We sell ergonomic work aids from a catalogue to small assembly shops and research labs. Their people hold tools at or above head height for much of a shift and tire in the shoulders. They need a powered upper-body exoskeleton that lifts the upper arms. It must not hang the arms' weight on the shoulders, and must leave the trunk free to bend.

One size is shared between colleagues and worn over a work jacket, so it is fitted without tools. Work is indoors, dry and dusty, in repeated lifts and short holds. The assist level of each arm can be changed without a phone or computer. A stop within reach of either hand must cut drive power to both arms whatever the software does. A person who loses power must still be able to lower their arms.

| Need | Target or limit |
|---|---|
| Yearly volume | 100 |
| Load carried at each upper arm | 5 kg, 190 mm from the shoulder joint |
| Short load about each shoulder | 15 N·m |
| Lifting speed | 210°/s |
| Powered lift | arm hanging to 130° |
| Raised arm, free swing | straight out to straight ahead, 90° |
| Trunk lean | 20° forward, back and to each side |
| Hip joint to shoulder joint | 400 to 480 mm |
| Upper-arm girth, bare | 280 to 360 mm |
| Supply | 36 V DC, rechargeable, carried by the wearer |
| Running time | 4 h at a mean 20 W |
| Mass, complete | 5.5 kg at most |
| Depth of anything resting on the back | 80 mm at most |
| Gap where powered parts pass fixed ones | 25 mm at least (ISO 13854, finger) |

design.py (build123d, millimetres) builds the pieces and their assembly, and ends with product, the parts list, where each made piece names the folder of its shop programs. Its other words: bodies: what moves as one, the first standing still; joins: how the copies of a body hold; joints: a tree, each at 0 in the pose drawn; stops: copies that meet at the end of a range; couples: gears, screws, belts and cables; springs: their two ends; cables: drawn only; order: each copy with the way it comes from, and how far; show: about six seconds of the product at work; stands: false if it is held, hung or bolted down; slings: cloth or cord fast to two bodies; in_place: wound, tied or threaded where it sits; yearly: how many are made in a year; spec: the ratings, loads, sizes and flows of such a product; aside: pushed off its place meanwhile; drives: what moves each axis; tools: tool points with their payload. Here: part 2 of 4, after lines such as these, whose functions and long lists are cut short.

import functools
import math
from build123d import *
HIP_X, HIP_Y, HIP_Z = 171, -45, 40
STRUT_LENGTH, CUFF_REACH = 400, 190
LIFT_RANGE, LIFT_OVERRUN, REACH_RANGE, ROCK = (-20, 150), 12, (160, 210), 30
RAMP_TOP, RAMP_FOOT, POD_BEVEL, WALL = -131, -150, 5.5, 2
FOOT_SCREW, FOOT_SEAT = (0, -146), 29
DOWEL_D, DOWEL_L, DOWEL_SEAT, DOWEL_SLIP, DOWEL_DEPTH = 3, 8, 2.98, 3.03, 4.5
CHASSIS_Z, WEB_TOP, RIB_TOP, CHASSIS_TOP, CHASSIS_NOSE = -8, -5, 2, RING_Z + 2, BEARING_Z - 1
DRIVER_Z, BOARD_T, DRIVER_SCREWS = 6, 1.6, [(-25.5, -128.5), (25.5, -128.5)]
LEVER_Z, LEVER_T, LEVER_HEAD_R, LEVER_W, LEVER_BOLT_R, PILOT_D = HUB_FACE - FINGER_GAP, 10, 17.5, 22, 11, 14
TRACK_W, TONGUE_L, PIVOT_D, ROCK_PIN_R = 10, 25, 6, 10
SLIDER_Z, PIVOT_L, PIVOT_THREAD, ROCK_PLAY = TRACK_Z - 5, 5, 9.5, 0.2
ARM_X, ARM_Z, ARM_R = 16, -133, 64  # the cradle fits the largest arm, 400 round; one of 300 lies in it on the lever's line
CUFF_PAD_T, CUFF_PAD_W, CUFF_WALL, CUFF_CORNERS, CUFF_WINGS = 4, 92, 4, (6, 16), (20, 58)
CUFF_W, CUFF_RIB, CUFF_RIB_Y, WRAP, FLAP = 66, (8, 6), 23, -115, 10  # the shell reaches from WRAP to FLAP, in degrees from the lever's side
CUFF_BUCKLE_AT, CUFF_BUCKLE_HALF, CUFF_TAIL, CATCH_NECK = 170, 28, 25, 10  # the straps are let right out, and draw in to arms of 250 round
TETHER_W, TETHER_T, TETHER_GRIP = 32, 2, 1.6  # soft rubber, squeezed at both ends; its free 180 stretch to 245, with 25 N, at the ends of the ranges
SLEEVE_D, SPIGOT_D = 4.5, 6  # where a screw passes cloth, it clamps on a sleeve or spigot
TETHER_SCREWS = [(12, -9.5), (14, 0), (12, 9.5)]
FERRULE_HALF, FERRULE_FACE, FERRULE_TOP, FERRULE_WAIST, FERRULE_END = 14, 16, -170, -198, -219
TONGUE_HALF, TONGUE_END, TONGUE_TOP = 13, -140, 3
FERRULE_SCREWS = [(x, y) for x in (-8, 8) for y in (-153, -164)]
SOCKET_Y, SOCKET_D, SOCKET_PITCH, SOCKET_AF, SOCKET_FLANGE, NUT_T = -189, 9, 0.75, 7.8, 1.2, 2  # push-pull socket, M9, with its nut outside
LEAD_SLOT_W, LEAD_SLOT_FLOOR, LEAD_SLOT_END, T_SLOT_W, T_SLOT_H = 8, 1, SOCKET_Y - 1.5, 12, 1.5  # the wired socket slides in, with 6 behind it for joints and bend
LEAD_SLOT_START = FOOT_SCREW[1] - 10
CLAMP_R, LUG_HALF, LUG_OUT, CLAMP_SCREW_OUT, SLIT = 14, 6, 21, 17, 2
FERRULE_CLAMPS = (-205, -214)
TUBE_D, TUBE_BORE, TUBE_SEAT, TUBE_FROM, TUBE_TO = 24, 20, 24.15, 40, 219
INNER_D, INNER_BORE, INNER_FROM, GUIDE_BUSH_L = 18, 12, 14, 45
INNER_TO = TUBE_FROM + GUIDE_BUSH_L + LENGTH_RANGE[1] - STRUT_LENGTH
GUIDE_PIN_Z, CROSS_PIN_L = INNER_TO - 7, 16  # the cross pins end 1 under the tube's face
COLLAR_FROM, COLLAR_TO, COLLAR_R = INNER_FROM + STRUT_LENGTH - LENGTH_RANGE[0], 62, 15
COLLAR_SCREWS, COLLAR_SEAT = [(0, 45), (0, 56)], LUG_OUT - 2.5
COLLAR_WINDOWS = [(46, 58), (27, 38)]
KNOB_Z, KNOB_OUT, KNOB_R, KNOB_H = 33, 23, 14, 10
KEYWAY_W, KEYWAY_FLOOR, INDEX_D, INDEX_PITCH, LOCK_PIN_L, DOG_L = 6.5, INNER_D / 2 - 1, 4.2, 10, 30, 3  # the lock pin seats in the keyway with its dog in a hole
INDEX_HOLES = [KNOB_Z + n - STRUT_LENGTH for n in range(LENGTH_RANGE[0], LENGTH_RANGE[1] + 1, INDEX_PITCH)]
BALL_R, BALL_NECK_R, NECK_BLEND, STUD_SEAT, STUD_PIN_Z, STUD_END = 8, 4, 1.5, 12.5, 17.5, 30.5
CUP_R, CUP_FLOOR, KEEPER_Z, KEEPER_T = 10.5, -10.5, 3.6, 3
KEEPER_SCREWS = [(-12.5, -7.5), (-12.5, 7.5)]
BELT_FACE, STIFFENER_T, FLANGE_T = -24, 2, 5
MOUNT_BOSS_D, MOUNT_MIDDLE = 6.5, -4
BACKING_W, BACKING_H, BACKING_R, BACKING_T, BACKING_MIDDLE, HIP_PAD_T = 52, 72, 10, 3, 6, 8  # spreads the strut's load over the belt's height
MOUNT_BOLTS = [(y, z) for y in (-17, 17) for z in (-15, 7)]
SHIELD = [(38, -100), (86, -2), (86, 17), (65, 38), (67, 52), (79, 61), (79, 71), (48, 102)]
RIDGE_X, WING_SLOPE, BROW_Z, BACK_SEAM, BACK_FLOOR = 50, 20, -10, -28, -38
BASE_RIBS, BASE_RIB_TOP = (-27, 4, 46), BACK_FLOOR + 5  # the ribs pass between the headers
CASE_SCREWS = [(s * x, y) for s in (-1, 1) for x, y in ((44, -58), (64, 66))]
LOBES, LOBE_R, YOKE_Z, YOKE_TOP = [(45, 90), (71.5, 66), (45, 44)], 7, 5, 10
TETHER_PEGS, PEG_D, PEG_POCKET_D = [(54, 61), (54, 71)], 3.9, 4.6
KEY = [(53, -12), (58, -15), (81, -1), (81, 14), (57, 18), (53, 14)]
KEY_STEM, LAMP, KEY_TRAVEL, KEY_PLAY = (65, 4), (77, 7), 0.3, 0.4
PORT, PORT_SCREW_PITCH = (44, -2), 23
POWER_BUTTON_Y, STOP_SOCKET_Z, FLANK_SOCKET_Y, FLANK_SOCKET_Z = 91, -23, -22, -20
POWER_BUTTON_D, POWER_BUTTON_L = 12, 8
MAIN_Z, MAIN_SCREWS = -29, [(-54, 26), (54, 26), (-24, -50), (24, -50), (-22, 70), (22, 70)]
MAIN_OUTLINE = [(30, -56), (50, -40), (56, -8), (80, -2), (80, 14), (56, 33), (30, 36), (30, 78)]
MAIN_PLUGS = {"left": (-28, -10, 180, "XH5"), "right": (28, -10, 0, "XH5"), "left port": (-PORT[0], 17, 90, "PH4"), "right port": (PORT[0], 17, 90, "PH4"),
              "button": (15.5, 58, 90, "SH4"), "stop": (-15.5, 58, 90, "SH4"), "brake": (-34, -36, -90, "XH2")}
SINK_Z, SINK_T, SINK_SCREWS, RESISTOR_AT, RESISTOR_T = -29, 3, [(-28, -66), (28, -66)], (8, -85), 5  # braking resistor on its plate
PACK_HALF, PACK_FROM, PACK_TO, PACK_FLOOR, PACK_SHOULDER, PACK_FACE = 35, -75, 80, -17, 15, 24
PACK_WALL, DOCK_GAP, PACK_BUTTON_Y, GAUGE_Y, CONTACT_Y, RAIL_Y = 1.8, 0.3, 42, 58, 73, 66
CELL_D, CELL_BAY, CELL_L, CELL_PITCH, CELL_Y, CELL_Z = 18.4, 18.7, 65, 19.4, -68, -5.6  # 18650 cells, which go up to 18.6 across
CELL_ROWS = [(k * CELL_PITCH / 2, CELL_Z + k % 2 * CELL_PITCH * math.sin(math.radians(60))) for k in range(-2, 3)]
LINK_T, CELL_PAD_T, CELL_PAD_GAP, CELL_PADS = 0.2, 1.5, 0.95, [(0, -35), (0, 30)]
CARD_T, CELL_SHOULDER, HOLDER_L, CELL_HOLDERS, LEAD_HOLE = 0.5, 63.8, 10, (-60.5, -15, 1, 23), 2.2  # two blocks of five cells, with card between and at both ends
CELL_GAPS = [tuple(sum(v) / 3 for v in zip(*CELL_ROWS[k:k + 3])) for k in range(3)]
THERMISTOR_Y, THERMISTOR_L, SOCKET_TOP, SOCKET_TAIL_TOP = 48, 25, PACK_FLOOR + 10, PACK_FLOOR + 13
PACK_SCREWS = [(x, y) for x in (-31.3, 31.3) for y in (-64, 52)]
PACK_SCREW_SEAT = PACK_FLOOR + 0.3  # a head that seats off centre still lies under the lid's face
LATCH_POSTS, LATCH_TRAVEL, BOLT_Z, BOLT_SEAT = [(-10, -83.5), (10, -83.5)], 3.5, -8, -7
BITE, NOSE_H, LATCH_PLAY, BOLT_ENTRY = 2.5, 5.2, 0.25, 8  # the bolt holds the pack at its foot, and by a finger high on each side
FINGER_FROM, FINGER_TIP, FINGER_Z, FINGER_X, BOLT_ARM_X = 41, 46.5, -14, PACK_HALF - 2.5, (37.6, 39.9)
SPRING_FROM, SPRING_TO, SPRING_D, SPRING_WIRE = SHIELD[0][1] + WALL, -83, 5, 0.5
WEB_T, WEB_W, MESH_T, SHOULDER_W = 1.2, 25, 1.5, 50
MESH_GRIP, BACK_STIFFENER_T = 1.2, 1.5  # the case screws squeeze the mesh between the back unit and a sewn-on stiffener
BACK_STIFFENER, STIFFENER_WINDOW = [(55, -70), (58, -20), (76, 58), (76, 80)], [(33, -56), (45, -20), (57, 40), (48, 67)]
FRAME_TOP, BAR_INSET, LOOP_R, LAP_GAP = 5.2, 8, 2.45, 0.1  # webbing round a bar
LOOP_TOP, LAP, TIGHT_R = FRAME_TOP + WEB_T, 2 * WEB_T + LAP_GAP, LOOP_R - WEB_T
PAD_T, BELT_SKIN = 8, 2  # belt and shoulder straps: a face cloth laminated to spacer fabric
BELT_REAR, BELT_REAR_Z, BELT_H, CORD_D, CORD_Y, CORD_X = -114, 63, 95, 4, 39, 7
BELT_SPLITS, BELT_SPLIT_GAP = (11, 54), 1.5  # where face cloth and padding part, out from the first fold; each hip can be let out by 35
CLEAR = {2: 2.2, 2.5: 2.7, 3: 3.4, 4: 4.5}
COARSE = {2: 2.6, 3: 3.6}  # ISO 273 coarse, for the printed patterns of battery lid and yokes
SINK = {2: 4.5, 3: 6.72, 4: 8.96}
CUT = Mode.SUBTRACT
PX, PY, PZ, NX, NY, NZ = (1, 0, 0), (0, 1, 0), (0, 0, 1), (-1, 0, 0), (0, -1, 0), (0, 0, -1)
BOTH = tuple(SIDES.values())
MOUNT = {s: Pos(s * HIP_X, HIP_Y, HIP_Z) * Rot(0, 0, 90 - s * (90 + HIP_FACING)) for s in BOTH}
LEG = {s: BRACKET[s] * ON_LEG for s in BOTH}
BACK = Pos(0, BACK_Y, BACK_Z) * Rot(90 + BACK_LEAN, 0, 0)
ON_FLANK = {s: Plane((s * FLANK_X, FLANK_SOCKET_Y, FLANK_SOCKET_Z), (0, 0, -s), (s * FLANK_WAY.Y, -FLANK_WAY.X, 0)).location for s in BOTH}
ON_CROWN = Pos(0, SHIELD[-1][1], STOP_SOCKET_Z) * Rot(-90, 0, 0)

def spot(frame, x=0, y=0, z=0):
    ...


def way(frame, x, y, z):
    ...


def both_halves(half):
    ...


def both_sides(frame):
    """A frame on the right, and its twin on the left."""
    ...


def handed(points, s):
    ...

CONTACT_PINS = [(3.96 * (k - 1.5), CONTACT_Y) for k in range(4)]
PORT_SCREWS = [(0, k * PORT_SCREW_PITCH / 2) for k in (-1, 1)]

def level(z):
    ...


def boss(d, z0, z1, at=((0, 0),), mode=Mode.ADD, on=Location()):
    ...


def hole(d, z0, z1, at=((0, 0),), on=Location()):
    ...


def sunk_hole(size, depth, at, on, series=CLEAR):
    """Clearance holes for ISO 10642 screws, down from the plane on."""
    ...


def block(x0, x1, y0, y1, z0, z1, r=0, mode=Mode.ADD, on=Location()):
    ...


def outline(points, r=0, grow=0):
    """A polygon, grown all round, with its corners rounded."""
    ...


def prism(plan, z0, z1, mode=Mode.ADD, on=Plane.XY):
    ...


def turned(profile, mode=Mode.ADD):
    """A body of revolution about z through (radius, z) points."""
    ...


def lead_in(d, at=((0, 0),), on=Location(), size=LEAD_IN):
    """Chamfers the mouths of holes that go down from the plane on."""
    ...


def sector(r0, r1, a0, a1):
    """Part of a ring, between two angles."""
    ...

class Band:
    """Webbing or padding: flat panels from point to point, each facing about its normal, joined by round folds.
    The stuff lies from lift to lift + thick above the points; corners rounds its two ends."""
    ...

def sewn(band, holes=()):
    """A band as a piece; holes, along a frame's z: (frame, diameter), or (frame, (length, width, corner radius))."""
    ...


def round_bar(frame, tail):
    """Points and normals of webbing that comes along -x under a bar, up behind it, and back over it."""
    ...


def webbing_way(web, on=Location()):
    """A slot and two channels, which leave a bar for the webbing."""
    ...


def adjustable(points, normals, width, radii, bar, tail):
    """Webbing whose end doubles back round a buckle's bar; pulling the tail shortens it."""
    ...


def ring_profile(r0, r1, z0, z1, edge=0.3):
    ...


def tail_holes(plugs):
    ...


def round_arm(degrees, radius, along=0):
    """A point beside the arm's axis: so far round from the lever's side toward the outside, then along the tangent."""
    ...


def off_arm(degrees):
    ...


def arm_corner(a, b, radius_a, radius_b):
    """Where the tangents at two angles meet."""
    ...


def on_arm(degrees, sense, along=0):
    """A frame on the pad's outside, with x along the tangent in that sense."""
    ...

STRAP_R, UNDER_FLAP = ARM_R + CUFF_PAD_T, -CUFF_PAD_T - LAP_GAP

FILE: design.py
CUFF_PAD = Band([round_arm(WRAP, ARM_R, -CUFF_WINGS[0]), arm_corner(WRAP, FLAP, ARM_R, ARM_R), round_arm(FLAP, ARM_R, CUFF_WINGS[1])], [off_arm(WRAP), off_arm(FLAP)], CUFF_PAD_W, CUFF_PAD_T, ARM_R, corners=(20, 44))
INNER_EAR, OUTER_EAR, CUFF_BUCKLE, CATCH = on_arm(WRAP, -1, -4), on_arm(FLAP, 1, -4), on_arm(CUFF_BUCKLE_AT, 1), CUFF_PAD.on(1, -25)
CUFF_PAD_HOLES = [(OUTER_EAR * Pos(11, 0), (6, WEB_W + 2, 1)), (CATCH, CATCH_NECK + 0.3)]


def make_cuff_shell():
    """An open cradle, to 25 degrees past the line on which it lifts; the pad's soft wings and the straps, on a bar at each end, go round the rest of the arm."""
    top, across, half = SLIDER_Z - ROCK_PLAY, Plane.XZ.shift_origin((ARM_X, 0, ARM_Z)), CUFF_RIB_Y + CUFF_RIB[1] / 2
    with BuildSketch() as rib:
        add(sector(STRAP_R + 1, STRAP_R + CUFF_WALL + CUFF_RIB[0], 95, 89 - WRAP))
        fillet(rib.vertices().sort_by(Axis.X)[0], CUFF_RIB[0] - 1)
    with BuildPart() as shell:
        prism(sector(STRAP_R, STRAP_R + CUFF_WALL, 90 - FLAP, 90 - WRAP), -CUFF_W / 2, CUFF_W / 2, on=across)
        for s, r in zip(BOTH, CUFF_CORNERS):
            fillet([e for e in shell.edges().filter_by(GeomType.LINE) if abs(e.center().Y) > CUFF_W / 2 - 1 and s * e.center().X > 0], r)
        for s in BOTH:
            prism(rib.sketch, -CUFF_RIB[1] / 2, CUFF_RIB[1] / 2, on=across.offset(s * CUFF_RIB_Y))
        block(-15, 15, -half, half, top - 14, top)
        hole(2 * STRAP_R, -half, half, on=across.location)
        block(-ARM_R, ARM_R, -half, half, top, LEVER_Z, mode=CUT)
        for ear, reach in ((INNER_EAR, CUFF_RIB_Y), (OUTER_EAR, WEB_W / 2 + 6)):
            block(-6, BAR_INSET, -reach, reach, 0.5, FRAME_TOP, 2, on=ear)
            webbing_way(WEB_W, ear)
        hole(PIVOT_D + 0.35, ARM_Z, top)
        hole(10.8, ARM_Z, SLIDER_Z - PIVOT_L + ROCK_PLAY)
        with BuildSketch(level(top)):
            for middle in (0, 180):
                with BuildLine(mode=Mode.PRIVATE):
                    track = CenterArc((0, 0), ROCK_PIN_R, middle + 1.4 - ROCK, 2 * ROCK - 2.8)
                SlotArc(track, 3.5)
        extrude(amount=-3.4, mode=CUT)
    return shell.part


def cuff_strap(ear, loop, faces, radii, angles, sense):
    """Looped round an ear's bar through (x, z) points and stitched onto itself; from there along the tangents at the angles to one end of the buckle."""
    bar = on_arm(CUFF_BUCKLE_AT, sense, CUFF_BUCKLE_HALF - BAR_INSET)
    corners = [arm_corner(a, b, r, STRAP_R) for a, b, r in zip(angles, [*angles[1:], CUFF_BUCKLE_AT], (STRAP_R + loop[-1][1], STRAP_R))]
    return adjustable([*[spot(ear, x, 0, z) for x, z in loop], *corners], [*[way(ear, *face) for face in faces], *map(off_arm, angles[1:])], WEB_W, radii, bar, CUFF_TAIL)


ROUND_EAR = [(12, LOOP_TOP), (0, LOOP_TOP), (0, 0)]
INNER_CUFF_STRAP = cuff_strap(INNER_EAR, [(30, LAP), (12, LAP), *ROUND_EAR], [NZ, NX, NZ, PX, PZ], [TIGHT_R, *[LOOP_R] * 3, 28], [WRAP + 360], 1)
# The outer strap goes through a slot in the pad, whose flap snaps down on it
OUTER_CUFF_STRAP = cuff_strap(OUTER_EAR, [(28, UNDER_FLAP), (12, UNDER_FLAP), *ROUND_EAR, (12 - LAP, 0), (12 - LAP, UNDER_FLAP - LAP)], [NZ, NX, NZ, PX, PZ, PX, PZ],
                              [TIGHT_R, *[LOOP_R] * 3, TIGHT_R, TIGHT_R + LAP, 24, 28], [FLAP, 90], -1)


# ================================================================ Strut
def clamp_plan(radius):
    """A ring with its lug toward -y."""
    with BuildSketch() as plan:
        Circle(radius)
        Rectangle(2 * LUG_HALF, LUG_OUT, align=(Align.CENTER, Align.MAX))
        fillet(plan.vertices().filter_by_position(Axis.Y, -radius, -5), 8.5)
        fillet(plan.vertices().group_by(Axis.Y)[0], 1)
    return plan.sketch


CLAMP_SEAT, RELIEF = LUG_HALF - 1.5, 1.5


def make_ferrule():
    down = Rot(90, 0, 0)
    with BuildPart() as ferrule:
        block(-FERRULE_HALF, FERRULE_HALF, -FERRULE_HALF, FERRULE_FACE, -FERRULE_TOP, -FERRULE_WAIST, 2, on=down)
        prism(Rot(0, 0, 180) * clamp_plan(CLAMP_R - 0.2), -FERRULE_WAIST, -FERRULE_END, on=Plane(down))
        block(-TONGUE_HALF, TONGUE_HALF, FERRULE_TOP - 6, TONGUE_END, WEB_TOP, TONGUE_TOP, 5)
        boss(8, TONGUE_TOP, DRIVER_Z, [FOOT_SCREW])
        hole(TUBE_SEAT, STRUT_LENGTH - TUBE_TO, -FERRULE_END, on=down)
        lead_in(TUBE_SEAT, on=down * Pos(0, 0, -FERRULE_END), size=0.5)
        for width, end, z0, z1 in ((LEAD_SLOT_W, LEAD_SLOT_END, LEAD_SLOT_FLOOR, FERRULE_FACE), (T_SLOT_W, SOCKET_Y + 0.4, FERRULE_FACE - WALL - T_SLOT_H, FERRULE_FACE - WALL)):
            with BuildSketch(level(z0)):
                SlotCenterPoint((0, (LEAD_SLOT_START + end) / 2), (0, end), width)
            extrude(amount=z1 - z0, mode=CUT)
        hole(4, WEB_TOP, DRIVER_Z, [*FERRULE_SCREWS, FOOT_SCREW])
        block(-SLIT / 2, SLIT / 2, FERRULE_END, FERRULE_WAIST - RELIEF, 0, LUG_OUT, mode=CUT)
        block(-20, 20, FERRULE_WAIST - RELIEF, FERRULE_WAIST, 4, LUG_OUT, mode=CUT)
        for d, start, end in ((6, CLAMP_SEAT, 16), (CLEAR[3], 0, LUG_HALF), (3, -LUG_HALF - 1, 0)):  # spot face, clearance in the near half, a thread in the far one
            hole(d, start, end, [(CLAMP_SCREW_OUT, y) for y in FERRULE_CLAMPS], Plane.ZY.location)
        for corners in ([(-178, -7), (-178, 13), (-194, 13)], [(-180, -11), (-196, 9), (-196, -11)]):  # a diagonal rib on each cheek
            for x in (-FERRULE_HALF, FERRULE_HALF - 0.8):
                prism(outline(corners, 1.6), x, x + 0.8, CUT, Plane.YZ)
    return ferrule.part


def make_lock_collar():
    """Bonded to the carbon tube, and pinned to it by the tips of two screws in its lug."""
    with BuildPart() as collar:
        prism(clamp_plan(COLLAR_R), COLLAR_FROM, COLLAR_TO)
        hole(TUBE_SEAT, TUBE_FROM, COLLAR_TO)
        lead_in(TUBE_SEAT, on=Pos(0, 0, COLLAR_TO), size=0.5)
        hole(INNER_D + 0.3, COLLAR_FROM, TUBE_FROM)
        hole(3, 0, LUG_OUT, COLLAR_SCREWS, Plane.XZ.location)
        hole(6, COLLAR_SEAT, LUG_OUT, COLLAR_SCREWS, Plane.XZ.location)
        block(-4, 4, *COLLAR_WINDOWS[0], -COLLAR_R, COLLAR_R, 2.2, CUT, Plane.YZ.location)
        for x in (-COLLAR_R, COLLAR_R - 2):
            block(-4, 4, *COLLAR_WINDOWS[1], x, x + 2, 2.2, CUT, Plane.YZ.location)
        hole(6, 0, LUG_OUT, [(0, KNOB_Z)], Rot(90, 0, 0))
    return collar.part


def make_lock_knob():
    with BuildPart() as knob:
        with BuildSketch(level(KNOB_H / 2)) as star:
            SlotOverall(2 * KNOB_R, 6)
            SlotOverall(2 * KNOB_R, 6, rotation=90)
            fillet(star.vertices().sort_by_distance((0, 0, 0))[:4], 7)
        extrude(amount=KNOB_H / 2)
        boss(11, 0, KNOB_H / 2)
        hole(6, 0, KNOB_H)
    return knob.part


def make_inner_tube():
    with BuildPart() as tube:
        boss(INNER_D, INNER_FROM, INNER_TO)
        hole(INNER_BORE, INNER_FROM, INNER_TO)
        with BuildSketch(Plane.XZ.offset(KEYWAY_FLOOR)):
            SlotCenterPoint((0, (INDEX_HOLES[0] + INDEX_HOLES[-1]) / 2), (0, INDEX_HOLES[-1]), KEYWAY_W)
        extrude(amount=2, mode=CUT)
        hole(INDEX_D, 0, INNER_D, [(0, z) for z in INDEX_HOLES], Plane.XZ.location)
        hole(DOWEL_SEAT, -INNER_D, INNER_D, [(0, STUD_PIN_Z), (0, GUIDE_PIN_Z)], Plane.YZ.location)
    return tube.part


SPIGOT_R, GUIDE_R = INNER_BORE / 2 - 0.05, TUBE_BORE / 2 - 0.08  # guide and stud in the inner tube
GUIDE_PROFILE = [(0, INNER_TO - 14), (SPIGOT_R - 0.5, INNER_TO - 14), (SPIGOT_R, INNER_TO - 13.5), (SPIGOT_R, INNER_TO), (GUIDE_R, INNER_TO), (GUIDE_R, INNER_TO + 9), (GUIDE_R - 1, INNER_TO + 10), (0, INNER_TO + 10)]


def make_tube_guide():
    """Runs in the carbon tube, and meets the bush at full length."""
    with BuildPart() as guide:
        turned(GUIDE_PROFILE)
        hole(3, -INNER_D, INNER_D, [(0, GUIDE_PIN_Z)], Plane.YZ.location)
    return guide.part


def make_stop_ring():
    """Lies between the stud's shoulder and the tube, and stops the collar at the shortest length."""
    return sleeve(INNER_BORE + 0.2, INNER_D + 3, INNER_FROM - STUD_SEAT)


NECK_Z, NECK_TOP, STUD_COLLAR_R, DOG_GROOVE = math.sqrt(BALL_R**2 - BALL_NECK_R**2), 10, 7, (4.6, INDEX_HOLES[0] - 2.5, INDEX_HOLES[0] + 2.5)
STUD_SHANK = [(BALL_NECK_R, NECK_Z), (BALL_NECK_R, NECK_TOP), (STUD_COLLAR_R, STUD_SEAT - 0.5), (STUD_COLLAR_R, STUD_SEAT), (SPIGOT_R, STUD_SEAT), (SPIGOT_R, STUD_END - 0.5), (SPIGOT_R - 0.5, STUD_END), (0, STUD_END)]


def make_ball_stud():
    """Its spigot passes through the keeper's eye, and is bonded and pinned in the inner tube."""
    with BuildPart() as stud:
        with BuildSketch(Plane.XZ):
            with BuildLine():
                ThreePointArc((0, -BALL_R), (BALL_R, 0), STUD_SHANK[0])
                Polyline(*STUD_SHANK, (0, -BALL_R))
            make_face()
            fillet(vertices().filter_by_position(Axis.X, BALL_NECK_R - 0.1, BALL_NECK_R + 0.1), NECK_BLEND)
        revolve(axis=Axis.Z)
        root, z0, z1 = DOG_GROOVE
        turned([(root, z0), (BALL_R, z0), (BALL_R, z1), (root, z1)], CUT)  # room for the lock pin's dog in the lowest hole
        hole(DOWEL_SLIP, -BALL_R, BALL_R, [(0, STUD_PIN_Z)], Plane.YZ.location)
    return stud.part


CUP_PROFILE, CUP_SEAT_R = ring_profile(0, CUP_R - 0.17, CUP_FLOOR, KEEPER_Z, 0.5), BALL_R + 0.05


def make_ball_cup():
    with BuildPart() as cup:
        turned(CUP_PROFILE)
        with BuildSketch(Plane.XZ):
            with BuildLine():
                CenterArc((0, 0), CUP_SEAT_R, -90, 90)
                Polyline((CUP_SEAT_R, 0), (CUP_SEAT_R, KEEPER_Z), (0, KEEPER_Z), (0, -CUP_SEAT_R))
            make_face()
        revolve(axis=Axis.Z, mode=CUT)
    return cup.part


FLANGE_X, KEEPER_EYE, KEEPER_SINK = BELT_FACE + STIFFENER_T + FLANGE_T, 14.5, 19


def nose_plan(root):
    with BuildSketch() as plan:
        Circle(13)
        Rectangle(-root, 26, align=(Align.MAX, Align.CENTER))
    return plan.sketch


def make_ball_keeper():
    with BuildPart() as keeper:
        prism(nose_plan(FLANGE_X + 0.5), KEEPER_Z, KEEPER_Z + KEEPER_T)
        with Locations((0, 0, KEEPER_Z + KEEPER_T)):
            CounterSinkHole(KEEPER_EYE / 2, KEEPER_SINK / 2, KEEPER_T, 90)
        hole(3, KEEPER_Z, KEEPER_Z + KEEPER_T, KEEPER_SCREWS)
    return keeper.part


KEEPER_SEAT = KEEPER_Z + KEEPER_T - 16


def make_hip_mount():
    with BuildPart() as mount:
        prism(nose_plan(FLANGE_X), -20, KEEPER_Z)
        fillet([e for e in mount.faces().sort_by(Axis.Z)[0].edges() if e.center().X > FLANGE_X + 1], 9)
        block(-22, 22, -20, 12, FLANGE_X - FLANGE_T, FLANGE_X, 5, on=Plane.YZ.location)
        boss(MOUNT_BOSS_D, BELT_FACE - BELT_SKIN, FLANGE_X, MOUNT_BOLTS, on=Plane.YZ.location)  # through stiffener and belt onto the backing plate
        hole(2 * CUP_R, CUP_FLOOR, KEEPER_Z)
        hole(CLEAR[3], -20, KEEPER_Z, KEEPER_SCREWS)
        hole(6.2, -20, KEEPER_SEAT, KEEPER_SCREWS)
        hole(CLEAR[3], BELT_FACE - BELT_SKIN, FLANGE_X, MOUNT_BOLTS, Plane.YZ.location)
        for y in (-13, 11.5):
            hole(3, y, y + 1.5, [(-4, -4), (-14, -8)], Rot(90, 0, 0))
    return mount.part


def make_backing_plate():
    with BuildPart() as plate:
        block(-BACKING_W / 2, BACKING_W / 2, -BACKING_H / 2, BACKING_H / 2, 0, BACKING_T, BACKING_R, on=Pos(0, BACKING_MIDDLE))
        block(-10, 10, -14, 14, 0, BACKING_T, 6, CUT, Pos(0, BACKING_MIDDLE))
        hole(3, 0, BACKING_T, MOUNT_BOLTS)
    return plate.part


def make_hip_pad():
    return slab(BACKING_W, BACKING_H, HIP_PAD_T, BACKING_R)


# ================================================================ Back unit
WING = {s: Pos(s * RIDGE_X, 0, 0) * Rot(0, s * WING_SLOPE, 0) for s in BOTH}
MAIN_TOP, DOCK_FLOOR, DOCK_HALF = MAIN_Z + BOARD_T, PACK_FLOOR - DOCK_GAP, PACK_HALF + DOCK_GAP
RAIL_OUT, RAIL_FOOT, RAIL_SCREW, SWITCH_H = 42.5, -8, (39.8, RAIL_Y), 5
ALONG_PACK = Rot(90, 0, 0)


def shield_skin(inset=0):
    """The shield's outside, or with an inset the room in it: a flat middle, wings swept toward the wearer, a sunk brow."""
    with BuildPart() as skin:
        prism(outline(both_halves(SHIELD), grow=-inset), BACK_SEAM - inset, -inset)
        for s in BOTH:
            block(-s * 5, s * 60, -110, 110, -inset, 30, mode=CUT, on=WING[s])
        top = [f for f in skin.faces() if f.normal_at().Z > 0.5]
        chamfer([e for f in top for e in f.edges() if sum(e in g.edges() for g in top) == 1], 2.5 - 0.6 * inset)
        block(-37 - inset, 37 + inset, PACK_TO - inset, 110, BROW_Z - inset, 1, mode=CUT)
    return skin.part


def finger_ways(entry, until, x1, z0):
    """On each side a way for the bolt's finger: up from z0 where the bolt is drawn back by entry, then along to where it rests."""
    for s in BOTH:
        x0, y0, top = s * (FINGER_X - 0.4), FINGER_FROM - entry - 0.5, FINGER_Z + NOSE_H + LATCH_PLAY
        block(x0, s * x1, y0, until, z0, top, mode=CUT)
        block(x0, s * x1, y0, FINGER_TIP + 0.4, FINGER_Z - LATCH_PLAY, top, mode=CUT)


def make_back_cover():
    with BuildPart() as room:
        add(shield_skin(WALL))
        block(-DOCK_HALF - WALL, DOCK_HALF + WALL, PACK_FROM - DOCK_GAP - WALL, PACK_TO + DOCK_GAP + WALL, DOCK_FLOOR - WALL, 0, 5, CUT)
        hole(6, SINK_Z + SINK_T, 0, SINK_SCREWS)
        hole(7.5, BACK_SEAM, 0, CASE_SCREWS)
        hole(5.2, MAIN_TOP, 0, MAIN_SCREWS)
        hole(3.4, -SPRING_FROM - 2, -SPRING_FROM, [(0, BOLT_Z)], ALONG_PACK)
        for s in BOTH:
            hole(9, -13, 0, handed(LOBES, s))
            hole(PEG_POCKET_D + 2 * WALL, -2 * WALL, 0, handed(TETHER_PEGS, s))  # a full wall under the pegs' pockets
            for y in (-50, FINGER_FROM - 12):  # guide ribs for the bolt's arms
                block(s * (BOLT_ARM_X[1] + LATCH_PLAY), s * (BOLT_ARM_X[1] + WALL), y, y + 18, FINGER_Z, 0, mode=CUT)
            block(s * DOCK_HALF, s * (PORT[0] + 6), PORT[1] - 17, PORT[1] + 17, -8.5, 0, mode=CUT)
            block(s * DOCK_HALF, s * (RAIL_OUT + WALL), RAIL_Y - 11, RAIL_Y + 11, RAIL_FOOT - 3, 0, mode=CUT)
    with BuildPart() as cover:
        add(shield_skin())
        for s in BOTH:
            boss(2 * LOBE_R - 0.6, -14, 0, handed(LOBES, s))
            block(s * 48, s * LOBES[1][0], 57, 75, -12, 0)
        add(room.part, mode=CUT)
        block(-DOCK_HALF, DOCK_HALF, PACK_FROM - DOCK_GAP, PACK_TO + DOCK_GAP, DOCK_FLOOR, 1, 3, CUT)
        block(-12.3, 12.3, CONTACT_Y - 3.8, CONTACT_Y + 3.8, DOCK_FLOOR - WALL, 0, mode=CUT)
        with BuildSketch(level(DOCK_FLOOR + WALL)):  # the upper wall leans back, so that a tilted pack can't wedge
            with Locations((0, PACK_TO + DOCK_GAP - 5)):
                RectangleRounded(2 * DOCK_HALF, 10, 3)
        extrude(amount=6, dir=(0, 0.15, 1), mode=CUT)
        finger_ways(BOLT_ENTRY, FINGER_TIP - BOLT_ENTRY + 0.3, BOLT_ARM_X[0], DOCK_FLOOR - WALL)
        block(-8.25, 8.25, PACK_FROM - 3, PACK_FROM, BOLT_Z - NOSE_H / 2 - LATCH_PLAY, BOLT_Z + NOSE_H / 2 + LATCH_PLAY, mode=CUT)
        with BuildSketch():
            with Locations(*[(x, y - LATCH_TRAVEL / 2) for x, y in LATCH_POSTS]):
                SlotOverall(6 + LATCH_TRAVEL, 6.4, rotation=90)
        extrude(amount=-WALL, mode=CUT)
        hole(2.3, BACK_SEAM, BACK_SEAM + 11, CASE_SCREWS)
        hole(1.8, MAIN_TOP, MAIN_TOP + 6.5, MAIN_SCREWS)
        hole(1.8, SINK_Z, SINK_Z + 10.3, SINK_SCREWS)
        hole(POWER_BUTTON_D + 0.3, BROW_Z - WALL, 0, [(0, POWER_BUTTON_Y)])
        hole(7.3, -WALL, 1, on=ON_CROWN)
        for s in BOTH:
            hole(4, -9, 0, handed(LOBES, s))  # M3 heat-set inserts
            hole(PEG_POCKET_D, -WALL, 0, handed(TETHER_PEGS, s))
            block(-s * (SOCKET_D / 2 + 0.1), s * 12, -LEAD_SLOT_W / 2 - 0.1, LEAD_SLOT_W / 2 + 0.1, -WALL - 1, 1, 2, CUT, ON_FLANK[s])  # open to the seam, for the wired socket
            prism(outline(handed(KEY, s), 2.4, 0.4), -16, 1, CUT)
            block(s * PACK_HALF, s * (RAIL_OUT + 0.2), RAIL_Y - 9.2, RAIL_Y + 9.2, RAIL_FOOT, 1, mode=CUT)
            hole(2.5, RAIL_FOOT - 3, 0, handed([RAIL_SCREW], s))
            port = Pos(s * PORT[0], PORT[1])
            block(-5.2, 5.2, -15.7, 15.7, -1, 1, 4.7, CUT, port)
            block(-2.9, 2.9, -7.8, 7.8, -9, 0, 1, CUT, port)
            hole(1.8, -7.5, 0, PORT_SCREWS, port)
            for line in ([(48, 35), (45, 30), (45, 24), (48.5, 19)], [(44, -20), (48.5, -25), (48.5, -62), (40, -73), (31, -78), (31, -88), (34, -92), (32, -97)]):  # panel lines
                prism(outline(handed([*line, *[(x + 0.9, y) for x, y in reversed(line)]], s)), -0.5, 1, CUT)
            prism(outline(handed([(DOCK_HALF, -60), (40, -57), (49, -57), (49, -57.9), (40.2, -57.9), (DOCK_HALF, -61)], s)), -0.5, 1, CUT)
    return cover.part


def make_back_base():
    floor = BACK_FLOOR + WALL
    with BuildPart() as room:
        prism(outline(both_halves(SHIELD), grow=-WALL), floor, BACK_SEAM - 1.5)
        chamfer(room.faces().sort_by(Axis.Z)[0].edges(), 2.4)
        prism(outline(both_halves(SHIELD), grow=-2 * WALL), BACK_SEAM - 1.5, 0)
        for s in BOTH:
            block(s * 12, s * 14, -110, 110, floor, BASE_RIB_TOP, mode=CUT)
        for y in BASE_RIBS:
            block(-90, 90, y, y + 2, floor, BASE_RIB_TOP, mode=CUT)
        hole(7.5, floor, BACK_SEAM, CASE_SCREWS)
    with BuildPart() as base:
        prism(outline(both_halves(SHIELD)), BACK_FLOOR, BACK_SEAM)
        chamfer(base.faces().sort_by(Axis.Z)[0].edges(), 3.5)
        prism(outline(both_halves(SHIELD), grow=-WALL - 0.25), BACK_SEAM, BACK_SEAM + 1.2)
        add(room.part, mode=CUT)
        block(-8, 8, 90, 110, BACK_SEAM, 0, mode=CUT)
        for s in BOTH:  # tongues that shut the sockets' slots
            block(s * (SOCKET_D / 2 + 0.2), s * (FLANK_SOCKET_Z - BACK_SEAM + 1), -SOCKET_AF / 2, SOCKET_AF / 2, 0.2 - WALL, -0.2, on=ON_FLANK[s])
        boss(SPIGOT_D, BACK_FLOOR - MESH_GRIP, BACK_FLOOR, CASE_SCREWS)
        hole(CLEAR[3], BACK_FLOOR - MESH_GRIP, 0, CASE_SCREWS)
    return base.part

def make_right_key():
    ledge = -WALL - KEY_PLAY * math.cos(math.radians(WING_SLOPE))
    with BuildPart() as flange:
        block(3, 27, -30, 30, ledge - 1.2, ledge, on=WING[1])
        prism(outline(KEY, 4, 2), -30, 5, Mode.INTERSECT)
    with BuildPart() as mark:
        block(0, 40, -30, 30, -0.4, 1, on=WING[1])
        prism(outline([(53, -7), (65, -1), (65, 9), (53, 10), (53, 9.2), (64.2, 8.3), (64.2, -0.5), (53, -6.1)]), -30, 5, Mode.INTERSECT)
    with BuildPart() as key:
        block(0, 40, -30, 30, ledge - 1.2, 0.4, on=WING[1])
        prism(outline(KEY, 2), -30, 5, Mode.INTERSECT)
        add(flange.part)
        add(mark.part, mode=CUT)
        boss(4, MAIN_TOP + SWITCH_H, -7, [KEY_STEM])
        block(-2.15, 2.15, -6.15, 6.15, -20, 0, mode=CUT, on=Pos(*LAMP))
    return key.part


def make_left_key():
    return mirror(make_right_key(), Plane.YZ)


LIGHT_PIPE_T = 4


def make_light_pipe():
    with BuildPart() as pipe:
        block(-6, 6, MAIN_TOP + 2, -8.6, 0, LIGHT_PIPE_T, 1)
    return pipe.part


YOKE_BAR = Vector(LOBES[1]) - Vector(LOBES[0])
YOKE_SLOT = Pos((Vector(LOBES[0]) + Vector(LOBES[1])) / 2) * Rot(0, 0, math.degrees(math.atan2(YOKE_BAR.Y, YOKE_BAR.X)))
YOKE_SEAT = YOKE_TOP - 1.5


def make_right_yoke():
    """Takes the shoulder webbing round its bar and clamps the tether under its pad."""
    with BuildPart() as yoke:
        with BuildSketch(level(YOKE_Z)) as plan:
            add(outline(LOBES))
            offset(amount=LOBE_R)
            with Locations((15, 67)):
                Circle(30, mode=CUT)
        extrude(amount=YOKE_TOP - YOKE_Z)
        chamfer(yoke.faces().sort_by(Axis.Z)[-1].edges(), 0.8)
        boss(10, 0, YOKE_Z, LOBES[::2])
        prism(outline([(48, 82), (64, 66.5), (48, 51)], 2), YOKE_TOP - 0.8, YOKE_TOP, CUT)
        boss(10, TETHER_GRIP, YOKE_Z, LOBES[1:2])
        boss(SPIGOT_D, 0, TETHER_T, LOBES[1:2])
        block(50, 58, 57, 74, TETHER_GRIP, YOKE_Z, 2)
        boss(PEG_D, -1.6, TETHER_T, TETHER_PEGS)
        block(-WEB_W / 2 - 0.5, WEB_W / 2 + 0.5, -1.6, 1.4, YOKE_Z, YOKE_TOP, 1, CUT, YOKE_SLOT)
        with BuildSketch(level(YOKE_Z)):
            SlotCenterPoint((59.5, 54.5), (67, 60.7), 2.4)
        extrude(amount=YOKE_TOP, mode=CUT)
        hole(COARSE[3], 0, YOKE_TOP, LOBES)
        hole(6.4, YOKE_SEAT, YOKE_TOP, LOBES)
    return yoke.part


def make_left_yoke():
    return mirror(make_right_yoke(), Plane.YZ)


def make_dock_rail():
    with BuildPart() as rail:
        block(DOCK_HALF, RAIL_OUT, -9, 9, RAIL_FOOT, 8, 1.5)
        chamfer(rail.faces().sort_by(Axis.Z)[-1].edges(), 1)
        block(PACK_HALF, PACK_HALF + 1.8, -3.25, 3.25, RAIL_FOOT, 8, mode=CUT)
        hole(1.8, RAIL_FOOT, 0, [(RAIL_SCREW[0], 0)])
    return rail.part


def make_port_bezel():
    with BuildPart() as bezel:
        block(-5, 5, -15.5, 15.5, -1, 1.6, 4.5)
        block(-2.75, 2.75, -7.65, 7.65, -1, 2, 1, CUT)
        hole(2.5, -1, 2, PORT_SCREWS)
        hole(4.7, 0.2, 2, PORT_SCREWS)
    return bezel.part


def make_latch_slider():
    with BuildPart() as latch:
        prism(outline(both_halves([(8, -92.5), (12, -97), (22, -97), (26, -92), (26, PACK_FROM - 1)]), 1.2), 0.25, 4.2)
        block(-11, 11, -85, PACK_FROM - 3, 4.2, 5.6, 1.5)
        block(-9.5, 9.5, -83.5, PACK_FROM - 4.5, 4.8, 5.6, 0.8, CUT)
        for y in (-79, -83, -87):  # slanted grip grooves
            for s in BOTH:
                prism(outline(handed([(13, y - 6), (23.5, y), (23.5, y - 1.8), (13, y - 7.8)], s)), 3.5, 5, CUT)
        boss(6, -WALL - 0.25, 1, LATCH_POSTS)
        hole(1.8, -3, 3.2, LATCH_POSTS)
    return latch.part


def bolt_nose(root, tip, under):
    """In the y-z plane: flat below, where it holds the pack, and ramped at 30 degrees above."""
    return outline([(root, under), (tip, under), (tip, under + 0.6), (tip - BITE - 0.2, under + NOSE_H), (root, under + NOSE_H)])


def make_latch_bolt():
    """A fork round the dock, with a nose in its middle and a finger at the end of each arm."""
    (inner, outer), top = BOLT_ARM_X, FINGER_Z + NOSE_H
    with BuildPart() as bolt:
        prism(outline(both_halves([(14.5, -87.5), (outer - 2, -84), (outer, -81), (outer, FINGER_TIP), (inner, FINGER_TIP), (inner, -77), (inner - 1.5, -78.5)])), FINGER_Z, top)
        block(-14.5, 14.5, -87.5, -78.5, FINGER_Z, -WALL - LATCH_PLAY, 2)
        prism(bolt_nose(-80, PACK_FROM + BITE, BOLT_Z - NOSE_H / 2), -8, 8, on=Plane.YZ)
        for s in BOTH:
            prism(bolt_nose(FINGER_FROM, FINGER_TIP, FINGER_Z), *sorted((s * FINGER_X, s * outer)), on=Plane.YZ)
            block(s * (DOCK_HALF + 0.3), s * outer, FINGER_FROM, FINGER_TIP, FINGER_Z, top)
        hole(SPRING_D + 0.5, -SPRING_TO, 90, [(0, BOLT_Z)], ALONG_PACK)
        hole(2.5, -20, 0, LATCH_POSTS)
        hole(4.8, -20, BOLT_SEAT, LATCH_POSTS)
    return bolt.part


def make_latch_spring():
    return sleeve(SPRING_D - 2 * SPRING_WIRE, SPRING_D, SPRING_TO - SPRING_FROM)


def make_main_board():
    """Its headers are on the face toward the base, and are plugged after it is screwed in."""
    with BuildPart() as board:
        prism(outline(both_halves(MAIN_OUTLINE)), 0, BOARD_T)
        hole(2.7, 0, BOARD_T, MAIN_SCREWS)
        hole(1.7, 0, BOARD_T, CONTACT_PINS)
        tail_holes(MAIN_PLUGS)
    return board.part


def make_heat_plate():
    """Soaks up the braking resistor's heat: 4 K for each time that both arms are lowered at rated torque."""
    with BuildPart() as plate:
        prism(outline(both_halves([(30, -95), (35, -80), (35, -60)]), 3), SINK_Z, SINK_Z + SINK_T)
        hole(2.7, SINK_Z, SINK_Z + SINK_T, SINK_SCREWS)
        hole(3, SINK_Z, SINK_Z + SINK_T, [RESISTOR_AT])
    return plate.part


CELL_BLOCKS = [CELL_Y, CELL_Y + CELL_L + 2 * LINK_T + CARD_T]
PACK_SEAM, CELL_END, GUARD_BOARD_Y = PACK_FLOOR + PACK_WALL, CELL_BLOCKS[1] + CELL_L, (65, 68.5)
CELL_PAD_Z = CELL_Z - CELL_D / 2 - CELL_PAD_GAP


def pack_skin(inset=0):
    low = PACK_SEAM - 2 * inset
    with BuildPart() as skin:
        block(inset - PACK_HALF, PACK_HALF - inset, PACK_FROM + inset, PACK_TO - inset, PACK_SEAM - inset, PACK_FACE, 3.2 - inset)
        prism(outline(both_halves([(PACK_HALF + 1, low), (PACK_HALF + 1, PACK_SHOULDER - 1), (27, PACK_FACE)]), grow=-inset), -90, 90, Mode.INTERSECT, Plane.XZ)
        side = [(PACK_FROM - 1, low), (PACK_FROM - 1, 16), (-68, PACK_FACE), (61, PACK_FACE), (74, 19.5), (PACK_TO + 1, 13), (PACK_TO + 1, low)]
        prism(outline(side, grow=-inset), -40, 40, Mode.INTERSECT, Plane.YZ)
    return skin.part


def finger_walls(play, z0):
    """Where the case's wall is thick, behind the ways for the bolt's fingers."""
    for s in BOTH:
        block(s * (FINGER_X - 2 - play), s * PACK_HALF, FINGER_FROM - LATCH_TRAVEL - 2 - play, FINGER_TIP + 1.6 + play, z0, FINGER_Z + NOSE_H + 2, mode=CUT)


def make_battery_case():
    with BuildPart() as room:
        add(pack_skin(PACK_WALL))
        for y in (-50, -18, 12, 48):  # cradles for the cells
            block(-PACK_HALF, PACK_HALF, y, y + 2, CELL_Z, PACK_FACE, mode=CUT)
        block(-PACK_HALF, PACK_HALF, GUARD_BOARD_Y[0] - 1.2, GUARD_BOARD_Y[1] + 1.2, -2, PACK_FACE, mode=CUT)
        block(-22, 22, CELL_END, 72, -5, 14)
        block(-24.15, 24.15, GUARD_BOARD_Y[0] - 0.15, GUARD_BOARD_Y[1] + 0.15, -5, 14)
        hole(5.8, PACK_SEAM + 2, PACK_FACE, PACK_SCREWS)
        block(-11, 11, PACK_FROM, PACK_FROM + 4.5, PACK_SEAM + 2, BOLT_Z + 4, mode=CUT)
        for x, _ in CELL_ROWS:  # the cells stand on these ribs
            block(x - 1, x + 1, PACK_FROM, CELL_Y - LINK_T - CARD_T - 0.1, CELL_Z - 2, PACK_FACE, mode=CUT)
        finger_walls(0, PACK_FLOOR)
        boss(CELL_BAY, -CELL_END, -CELL_Y, CELL_ROWS, on=ALONG_PACK)
        block(-CELL_PITCH, CELL_PITCH, CELL_Y, CELL_END, CELL_Z, CELL_ROWS[1][1])
        block(-CELL_PITCH - CELL_D / 2 - 0.2, CELL_PITCH + CELL_D / 2 + 0.2, CELL_Y, CELL_END, PACK_FLOOR, CELL_Z)
        block(-27.7, 27.7, -58, GUARD_BOARD_Y[0], 2.5, 7.5)
        block(-12, 12, CONTACT_Y + 1.4, PACK_TO, SOCKET_TOP, SOCKET_TAIL_TOP, mode=CUT)  # seat of the wired socket
        block(-3, 3, 0, 72, 10, 19)
    with BuildPart() as case:
        add(pack_skin())
        block(-PACK_HALF - 1.5, PACK_HALF + 1.5, RAIL_Y - 2, RAIL_Y + 2, RAIL_FOOT + 1, 8)
        add(room.part, mode=CUT)
        block(-8.5, 8.5, PACK_FROM, PACK_FROM + BITE + 0.4, BOLT_Z - NOSE_H / 2 - LATCH_PLAY, BOLT_Z + NOSE_H / 2 + 0.4, mode=CUT)
        finger_ways(LATCH_TRAVEL, FINGER_TIP - BITE, PACK_HALF, PACK_FLOOR)
        hole(3, PACK_SEAM, PACK_SEAM + 7.5, PACK_SCREWS)  # M2 heat-set inserts
        block(-11, 11, PACK_FROM, PACK_FROM + 0.6, 0, PACK_FACE, mode=CUT)  # notch over the latch
        hole(16.3, 20, PACK_FACE, [(0, PACK_BUTTON_Y)])
        block(-6.65, 6.65, GAUGE_Y - 1.65, GAUGE_Y + 1.65, 20, PACK_FACE, mode=CUT)
        for s in BOTH:
            block(s * 23, s * 25, 62, 70, 21.5, PACK_FACE, 0.8, CUT)
    return case.part


def make_battery_lid():
    with BuildPart() as lid:
        block(-PACK_HALF, PACK_HALF, PACK_FROM, PACK_TO, PACK_FLOOR, PACK_SEAM, 3.2)
        chamfer(lid.faces().sort_by(Axis.Z)[0].edges(), 0.8)
        for inset, mode in ((PACK_WALL + 0.2, Mode.ADD), (PACK_WALL + 1.4, CUT)):
            block(inset - PACK_HALF, PACK_HALF - inset, PACK_FROM + inset, PACK_TO - inset, PACK_SEAM, PACK_SEAM + 1.5, 1.3, mode)
        for place in at(CELL_PAD_Z, CELL_PADS):
            block(-24.3, 24.3, -5.3, 5.3, 0, 1, mode=CUT, on=place)
        finger_walls(0.2, PACK_SEAM)
        finger_ways(LATCH_TRAVEL, FINGER_TIP - BITE, PACK_HALF, PACK_FLOOR)
        with BuildSketch(level(PACK_SEAM)):
            with Locations(*PACK_SCREWS):
                Circle(3.6)
            Rectangle(2 * (PACK_HALF - PACK_WALL - 0.2), 200, mode=Mode.INTERSECT)
        extrude(amount=2)
        sunk_hole(2, 4, PACK_SCREWS, Pos(0, 0, PACK_SCREW_SEAT) * Rot(0, 180, 0), COARSE)
        lead_in(SINK[2], PACK_SCREWS, Pos(0, 0, PACK_FLOOR) * Rot(0, 180, 0), PACK_SCREW_SEAT - PACK_FLOOR)
        for x, y in PACK_SCREWS:  # each boss is open toward the case's wall
            block(x, math.copysign(PACK_HALF, x), y - COARSE[2] / 2, y + COARSE[2] / 2, PACK_SEAM, 0, mode=CUT)
        block(-12.15, 12.15, CONTACT_Y - 3.15, CONTACT_Y + 3.15, PACK_FLOOR, 0, mode=CUT)
    return lid.part


def make_cell_holder():
    """Keeps five cells 1 apart, and is open toward the lid; the sense leads pass through the holes between the cells."""
    with BuildPart() as holder:
        boss(CELL_D + 2.8, 0, HOLDER_L, CELL_ROWS)
        block(-CELL_PITCH, CELL_PITCH, CELL_Z - 5, CELL_ROWS[1][1], 0, HOLDER_L)
        block(-CELL_PITCH / 2, CELL_PITCH / 2, CELL_Z, CELL_ROWS[1][1] + 7, 0, HOLDER_L)
        block(-PACK_HALF, PACK_HALF, PACK_FLOOR, CELL_Z - 5, 0, HOLDER_L, mode=CUT)
        hole(CELL_BAY, 0, HOLDER_L, CELL_ROWS)
        hole(LEAD_HOLE, 0, HOLDER_L, CELL_GAPS)
    return holder.part


def make_cell_insulator():
    with BuildPart() as card:
        prism(outline([CELL_ROWS[k] for k in (0, 4, 3, 1)], CELL_D / 2, CELL_D / 2), 0, CARD_T)
        hole(LEAD_HOLE + 1.8, 0, CARD_T, CELL_GAPS)
        block(-1.5, 1.5, 15, PACK_FACE, 0, CARD_T, mode=CUT)  # ways for the leads: button and gauge, then minus and sense
        for s in BOTH:
            block(s * 21.4, s * PACK_HALF, 3.8, 12, 0, CARD_T, mode=CUT)
    return card.part


def make_cell_pad():
    with BuildPart() as pad:
        block(-24, 24, -5, 5, 0, CELL_PAD_T, 1)
    return pad.part


# ================================================================ Harness
def waist(s, z=None, rise=0):
    """The belt's outer face, corner by corner from the spine round one hip."""
    rear, front = (spot(MOUNT[s], BELT_FACE, s * t) for t in (-61, 72))
    corners = [(s * 33, BELT_REAR, BELT_REAR_Z), (rear.X, rear.Y, 52), (front.X, front.Y, 43), (s * 97, 108, 42), (s * 46, 112, 42)]
    return [Vector(x, y, (z or h) + rise) for x, y, h in corners]


def outward(points):
    """Level normals, away from the wearer's axis."""
    sides = [(b - a).cross(Vector(0, 0, 1)) for a, b in zip(points, points[1:])]
    return [n * math.copysign(1, n.dot(a)) for n, a in zip(sides, points)]


def upright(points, *sizes, **words):
    points = [Vector(p) for p in points]
    return Band(points, outward(points), *sizes, **words)


def on_facet(s, x):
    """So far along the belt from its first fold."""
    first, second = waist(s)[:2]
    return first + (second - first).normalized() * x


def hip_flat(s, t, z):
    return spot(MOUNT[s], BELT_FACE, s * t, z - HIP_Z)


BELT_RADII = [40, 60, 70, 62]
BELT_WIDTHS, PLIES = [BELT_H, 92, 85, 66, 60], [(BELT_SKIN, -BELT_SKIN), (PAD_T - BELT_SKIN, -PAD_T)]
BELT_BACK, LUMBAR_PAD = (upright([on_facet(-1, split), waist(-1)[0], waist(1)[0], on_facet(1, split)], BELT_H, thick, BELT_RADII[0], lift) for split, (thick, lift) in zip(BELT_SPLITS, PLIES))
BELT, BELT_PADDING = (upright([on_facet(1, split + BELT_SPLIT_GAP), *waist(1)[1:]], BELT_WIDTHS, thick, BELT_RADII[1:], lift, (0, 22)) for split, (thick, lift) in zip(BELT_SPLITS, PLIES))
BELT_HOLES = [(MOUNT[1] * Pos(BELT_FACE, y, z) * Rot(0, 90, 0), MOUNT_BOSS_D + 0.8) for y, z in MOUNT_BOLTS]
PADDING_HOLES = [(MOUNT[1] * Pos(BELT_FACE, 0, BACKING_MIDDLE) * Plane.YZ.location, (BACKING_W + 0.8, BACKING_H + 0.8, BACKING_R))]
STIFFENER_Z = HIP_Z + MOUNT_MIDDLE
STIFFENER = upright([hip_flat(1, -23, STIFFENER_Z), waist(1, STIFFENER_Z)[2], (waist(1, STIFFENER_Z)[2] + waist(1, STIFFENER_Z)[3] * 2) / 3], 40, STIFFENER_T, BELT_RADII[2], 0, (4, 18))
STIFFENER_LEFT = Pos(0, 0, 2 * STIFFENER_Z) * Rot(0, 180, 0)
SPINE = Pos(0, BELT_REAR, BELT_REAR_Z - 1) * Rot(90, 0, 0)
FACET = {s: Plane(waist(s, BELT_REAR_Z - 1)[0], waist(s, 1)[1] - waist(s, 1)[0], outward(waist(s))[0]).location for s in BOTH}
FRAME_SLOTS, GUIDE_TOP, CORD_Z, CORD_BEND, CORD_LOCK_L, CORD_TAIL = (17, 40), 5, 3.6, 12, 22, 95
CORD_END, CORD_LOCK = ({s: Plane(hip_flat(s, -21, z), way(MOUNT[s], 0, s, 0), way(MOUNT[s], 1, 0, 0)).location for s in BOTH} for z in (78, 10))


def make_adjuster_frame():
    """x runs outward from the belt's first fold. The cord passes through an eye at each end of the straight side."""
    with BuildPart() as frame:
        prism(outline([(5, -43), (21, -43), (48, -21), (48, 21), (21, 43), (5, 43), (8, 26), (8, -26)], 4), WEB_T, FRAME_TOP)
        for s in BOTH:
            prism(outline([(15, s * 20), (15, s * 33), (24, s * 32), (39, s * 20)], 3), 0, FRAME_TOP, CUT)
            block(0, 40, s * (CORD_Y - CORD_D / 2), s * (CORD_Y + CORD_D / 2), 0, FRAME_TOP, mode=CUT)  # open under the cord on both sides of the eye
            block(7, 20, s * (CORD_Y - 4), s * (CORD_Y + 4), 0.1, 7.2, 2)
            hole(CORD_D + 0.8, 0, 40, [(s * CORD_Y, CORD_Z)], Plane.YZ.location)
        for x in FRAME_SLOTS:
            block(x - 2.2, x + 1.8, -16, 16, 0, FRAME_TOP, 1, CUT)
        block(FRAME_SLOTS[1], 50, -16, 16, 0, LAP, mode=CUT)
    return frame.part


def make_cord_guide():
    """Turns the cord from the upper run down to the lower."""
    with BuildPart() as guide:
        prism(outline([(1, -43), (25, -43), (25, -33), (17, -22), (17, 22), (25, 33), (25, 43), (1, 43)], 2.5), 0, GUIDE_TOP)
        for s in BOTH:
            block(1, 25, s * 34, s * 43, 0, 7.2, 2.5)
        with BuildSketch(level(0.9)):
            with Locations((CORD_X + 30, 0)):
                RectangleRounded(64.8, 2 * CORD_Y + 4.8, CORD_BEND + 2.4)
                RectangleRounded(60 - CORD_D, 2 * CORD_Y - CORD_D, CORD_BEND - CORD_D / 2, mode=CUT)
        extrude(amount=5, mode=CUT)
        hole(1.6, 0, GUIDE_TOP, [(13.5, y) for y in range(-12, 13, 4)])  # stitch holes under the spine webbing
    return guide.part


def hip_webbing(s):
    """From the hip under the adjuster frame, back over its bar, down through its outer slot, and stitched onto itself."""
    inner, outer = FRAME_SLOTS
    loop, faces = round_bar(FACET[s] * Pos(inner - 0.8, 0), outer - inner + 1.2)
    points = [hip_flat(s, -23.5, 47), waist(s, 54)[1], *loop, *[spot(FACET[s], x, 0, LAP) for x in (outer + 0.4, outer + 21)]]
    normals = [*outward(points[:3]), *faces, -faces[0], faces[1]]
    return Band(points, normals, 30, WEB_T, [BELT_RADII[1], LOOP_R, LOOP_R, LOOP_R, TIGHT_R])


SPINE_TAB = Band([(0.4, 0, CORD_Z + CORD_D / 2), (18.5, 0, CORD_Z + CORD_D / 2), (25, 0, 0), (33, 0, 0)], [(0, 0, 1)] * 3, 28, WEB_T, 3)
MESH_UNDER = BACK_FLOOR - MESH_T
MESH = Band([spot(BACK, 0, 84, MESH_UNDER), spot(BACK, 0, -112, MESH_UNDER), (0, BELT_REAR + BELT_SKIN, 122), (0, BELT_REAR + BELT_SKIN, BELT_REAR_Z + BELT_H / 2)], [(0, -1, 0)] * 3, [166, 108, 142, 146], MESH_T, [30, 20], corners=(18, 0))
MESH_HOLES = [(BACK * Pos(x, y, BACK_FLOOR), SPIGOT_D + 0.3) for x, y in CASE_SCREWS]
BACK_PAD_T = 4
BACK_PAD_TOP = BACK_FLOOR - MESH_GRIP - BACK_STIFFENER_T
BACK_PAD_UNDER = BACK_PAD_TOP - BACK_PAD_T


def make_back_stiffener():
    """Takes the four case screws, and passes their load to mesh and pad through a seam all round; its window lets the back breathe."""
    with BuildPart() as stiffener:
        with BuildSketch(level(BACK_PAD_TOP)):
            add(outline(both_halves(BACK_STIFFENER), 13))
            add(outline(both_halves(STIFFENER_WINDOW), 10), mode=CUT)
        extrude(amount=BACK_STIFFENER_T)
        hole(CLEAR[3], BACK_PAD_TOP, BACK_FLOOR, CASE_SCREWS)
    return stiffener.part


def make_back_pad():
    with BuildPart() as pad:
        prism(outline(both_halves([(42, -100), (92, -30), (92, 40), (66, 98)]), 14), BACK_PAD_UNDER, BACK_PAD_TOP)
        hole(11, BACK_PAD_UNDER, BACK_PAD_TOP, CASE_SCREWS)
    return pad.part


SHOULDER_WAY = [spot(BACK, 30, 72, BACK_PAD_UNDER), spot(BACK, 59, 116, BACK_PAD_UNDER), (83, -32, 474), (92, 45, 462), (84, 108, 378), (78, 118, 270)]
SHOULDER_FACES = [way(BACK, 0, 0, 1), (0.22, -0.5, 0.85), (0.25, 0.15, 1), (0.2, 0.8, 0.6), (0.15, 1, 0.1)]
SHOULDER, SHOULDER_PADDING = (Band(SHOULDER_WAY, SHOULDER_FACES, SHOULDER_W, thick, [18, 60, 70, 80], lift, (5, 20)) for thick, lift in PLIES)
CHEST = len(SHOULDER.folds)


def shoulder_webbing():
    """A loop round the yoke's bar, held shut by a slide, then up onto the shoulder pad."""
    bar, low, high = BACK * YOKE_SLOT, YOKE_Z, YOKE_TOP
    knee, land, end = spot(bar, 0, 17, high), SHOULDER.on(1, 6) * Pos(0, -17), SHOULDER.on(1, -24) * Pos(0, -11)
    rise = Band([knee, land.position], [(0.3, -0.6, 0.7)], WEB_W, WEB_T, 0)
    ahead, face = rise.ways[0], rise.normals[0]
    under = knee - face * LAP_GAP
    lap = under + ahead * ((spot(bar, 0, 0, low) - under).dot(way(bar, 0, 0, 1)) / ahead.dot(way(bar, 0, 0, 1)))
    points = [lap + ahead * 38, lap, spot(bar, 0, 0, low), spot(bar, 0, 0, high), knee, land.position, end.position]
    normals = [-face, way(bar, 0, 0, -1), way(bar, 0, -1, 0), way(bar, 0, 0, 1), face, way(land, 0, 0, 1)]
    return Band(points, normals, WEB_W, WEB_T, [4, 1.3, 1.3, 9, 10])


SHOULDER_WEBBING = shoulder_webbing()
ON_MESH = MESH.on(1, 27)
LOCK_SEAT = SHOULDER.on(CHEST, -32) * Rot(0, 0, -8)  # ladder locks, chest strap and buckles lie at the front
LADDER_LOCK, SHOULDER_SLIDE = both_sides(LOCK_SEAT), both_sides(SHOULDER_WEBBING.on(4, 20))
CHEST_HOLD, CHEST_WEB, CHEST_HALF, BELT_WEB, BELT_HALF = SHOULDER.on(CHEST, -70), 20, 26, 50, 34
CHEST_BUCKLE = Pos(0, spot(CHEST_HOLD, 0, 36).Y, spot(CHEST_HOLD, 0, 36).Z) * Rot(-90, 0, 0)
BELT_BUCKLE = Pos(0, waist(1)[4].Y, waist(1)[4].Z) * Rot(-90, 0, 0)


SIDE_STRAP = adjustable([spot(ON_MESH, 0, 36), spot(ON_MESH, -2, 80), (116, -34, 184), (100, 66, 168), spot(LOCK_SEAT, 84)],
                        [MESH.normals[1], (0.75, -0.65, 0), (1, 0, -0.25), (0.85, 0.45, -0.4)], WEB_W, [30, 40, 30, 15], LOCK_SEAT, 60)
CHEST_STRAP = adjustable([spot(CHEST_HOLD, 0, -18), spot(CHEST_HOLD, 0, 36)], [SHOULDER.normals[CHEST]], CHEST_WEB, [20], CHEST_BUCKLE * Pos(CHEST_HALF - BAR_INSET, 0), 40)
FRONT_STRAP = adjustable([(waist(1)[3] + waist(1)[4]) / 2, waist(1)[4]], outward(waist(1))[3:], BELT_WEB, [40], BELT_BUCKLE * Pos(BELT_HALF - BAR_INSET, 0), 60)
STOP_SWITCH = SHOULDER.on(CHEST - 1, 56)  # in reach of either hand
STRAP_TAIL = Band([spot(BACK, 72, -22, BACK_PAD_TOP), spot(BACK, 84, -80, BACK_PAD_TOP), spot(FACET[1], 66, 52, 9), spot(FACET[1], 64, -4, 9)], [way(BACK, 0, 0, 1), (0.1, -1, 0.25), way(FACET[1], 0, 0, 1)], 20, WEB_T, 30)
SIDE_TAIL = Band([spot(MESH.on(1, 46), 0, -52), spot(MESH.on(1, 110), 0, -74), spot(FACET[-1], 69, 46, 13.5)], [MESH.normals[1], way(FACET[-1], 0, 0, 1)], 15, WEB_T, 20)


def tether(s):
    """Out from under the yoke, in a slack S, to the bracket on the pod."""
    start, knee = spot(BACK, s * 48, LOBES[1][1], TETHER_T / 2), spot(BACK, s * 105, LOBES[1][1], TETHER_T / 2)
    bight, end = spot(LEG[s], 58, 0, TETHER_T / 2), spot(LEG[s], 3, 0, TETHER_T / 2)
    points = [start, knee, knee + (0, 40, 14), Vector(s * 67, -74, 421), bight, end]
    normals = [way(BACK, 0, 0, 1), *[(b - a).cross(Vector(0, 0, s)) for a, b in zip(points[1:4], points[2:5])], way(LEG[s], 0, 0, 1)]
    return Band(points, normals, TETHER_W, TETHER_T, [14, 14, 10, 10], -TETHER_T / 2, (2, 2))


def tether_holes(s):
    pegs = [(BACK * Pos(x, y), 4) for x, y in handed(TETHER_PEGS, s)]
    return [*pegs, (BACK * Pos(s * LOBES[1][0], LOBES[1][1]), SPIGOT_D + 0.2), *[(LEG[s] * Pos(x, y), SLEEVE_D + 0.2) for x, y in TETHER_SCREWS]]


def to_left(piece):
    return mirror(piece, Plane.YZ)


def make_belt_back():
    return sewn(BELT_BACK)


def make_lumbar_pad():
    return sewn(LUMBAR_PAD)


def make_right_waist_belt():
    """Its rear end slides on the lumbar pad, and is laced to the belt back by the cord."""
    return sewn(BELT, BELT_HOLES)


def make_left_waist_belt():
    return to_left(make_right_waist_belt())


def make_belt_stiffener():
    return sewn(STIFFENER, BELT_HOLES)
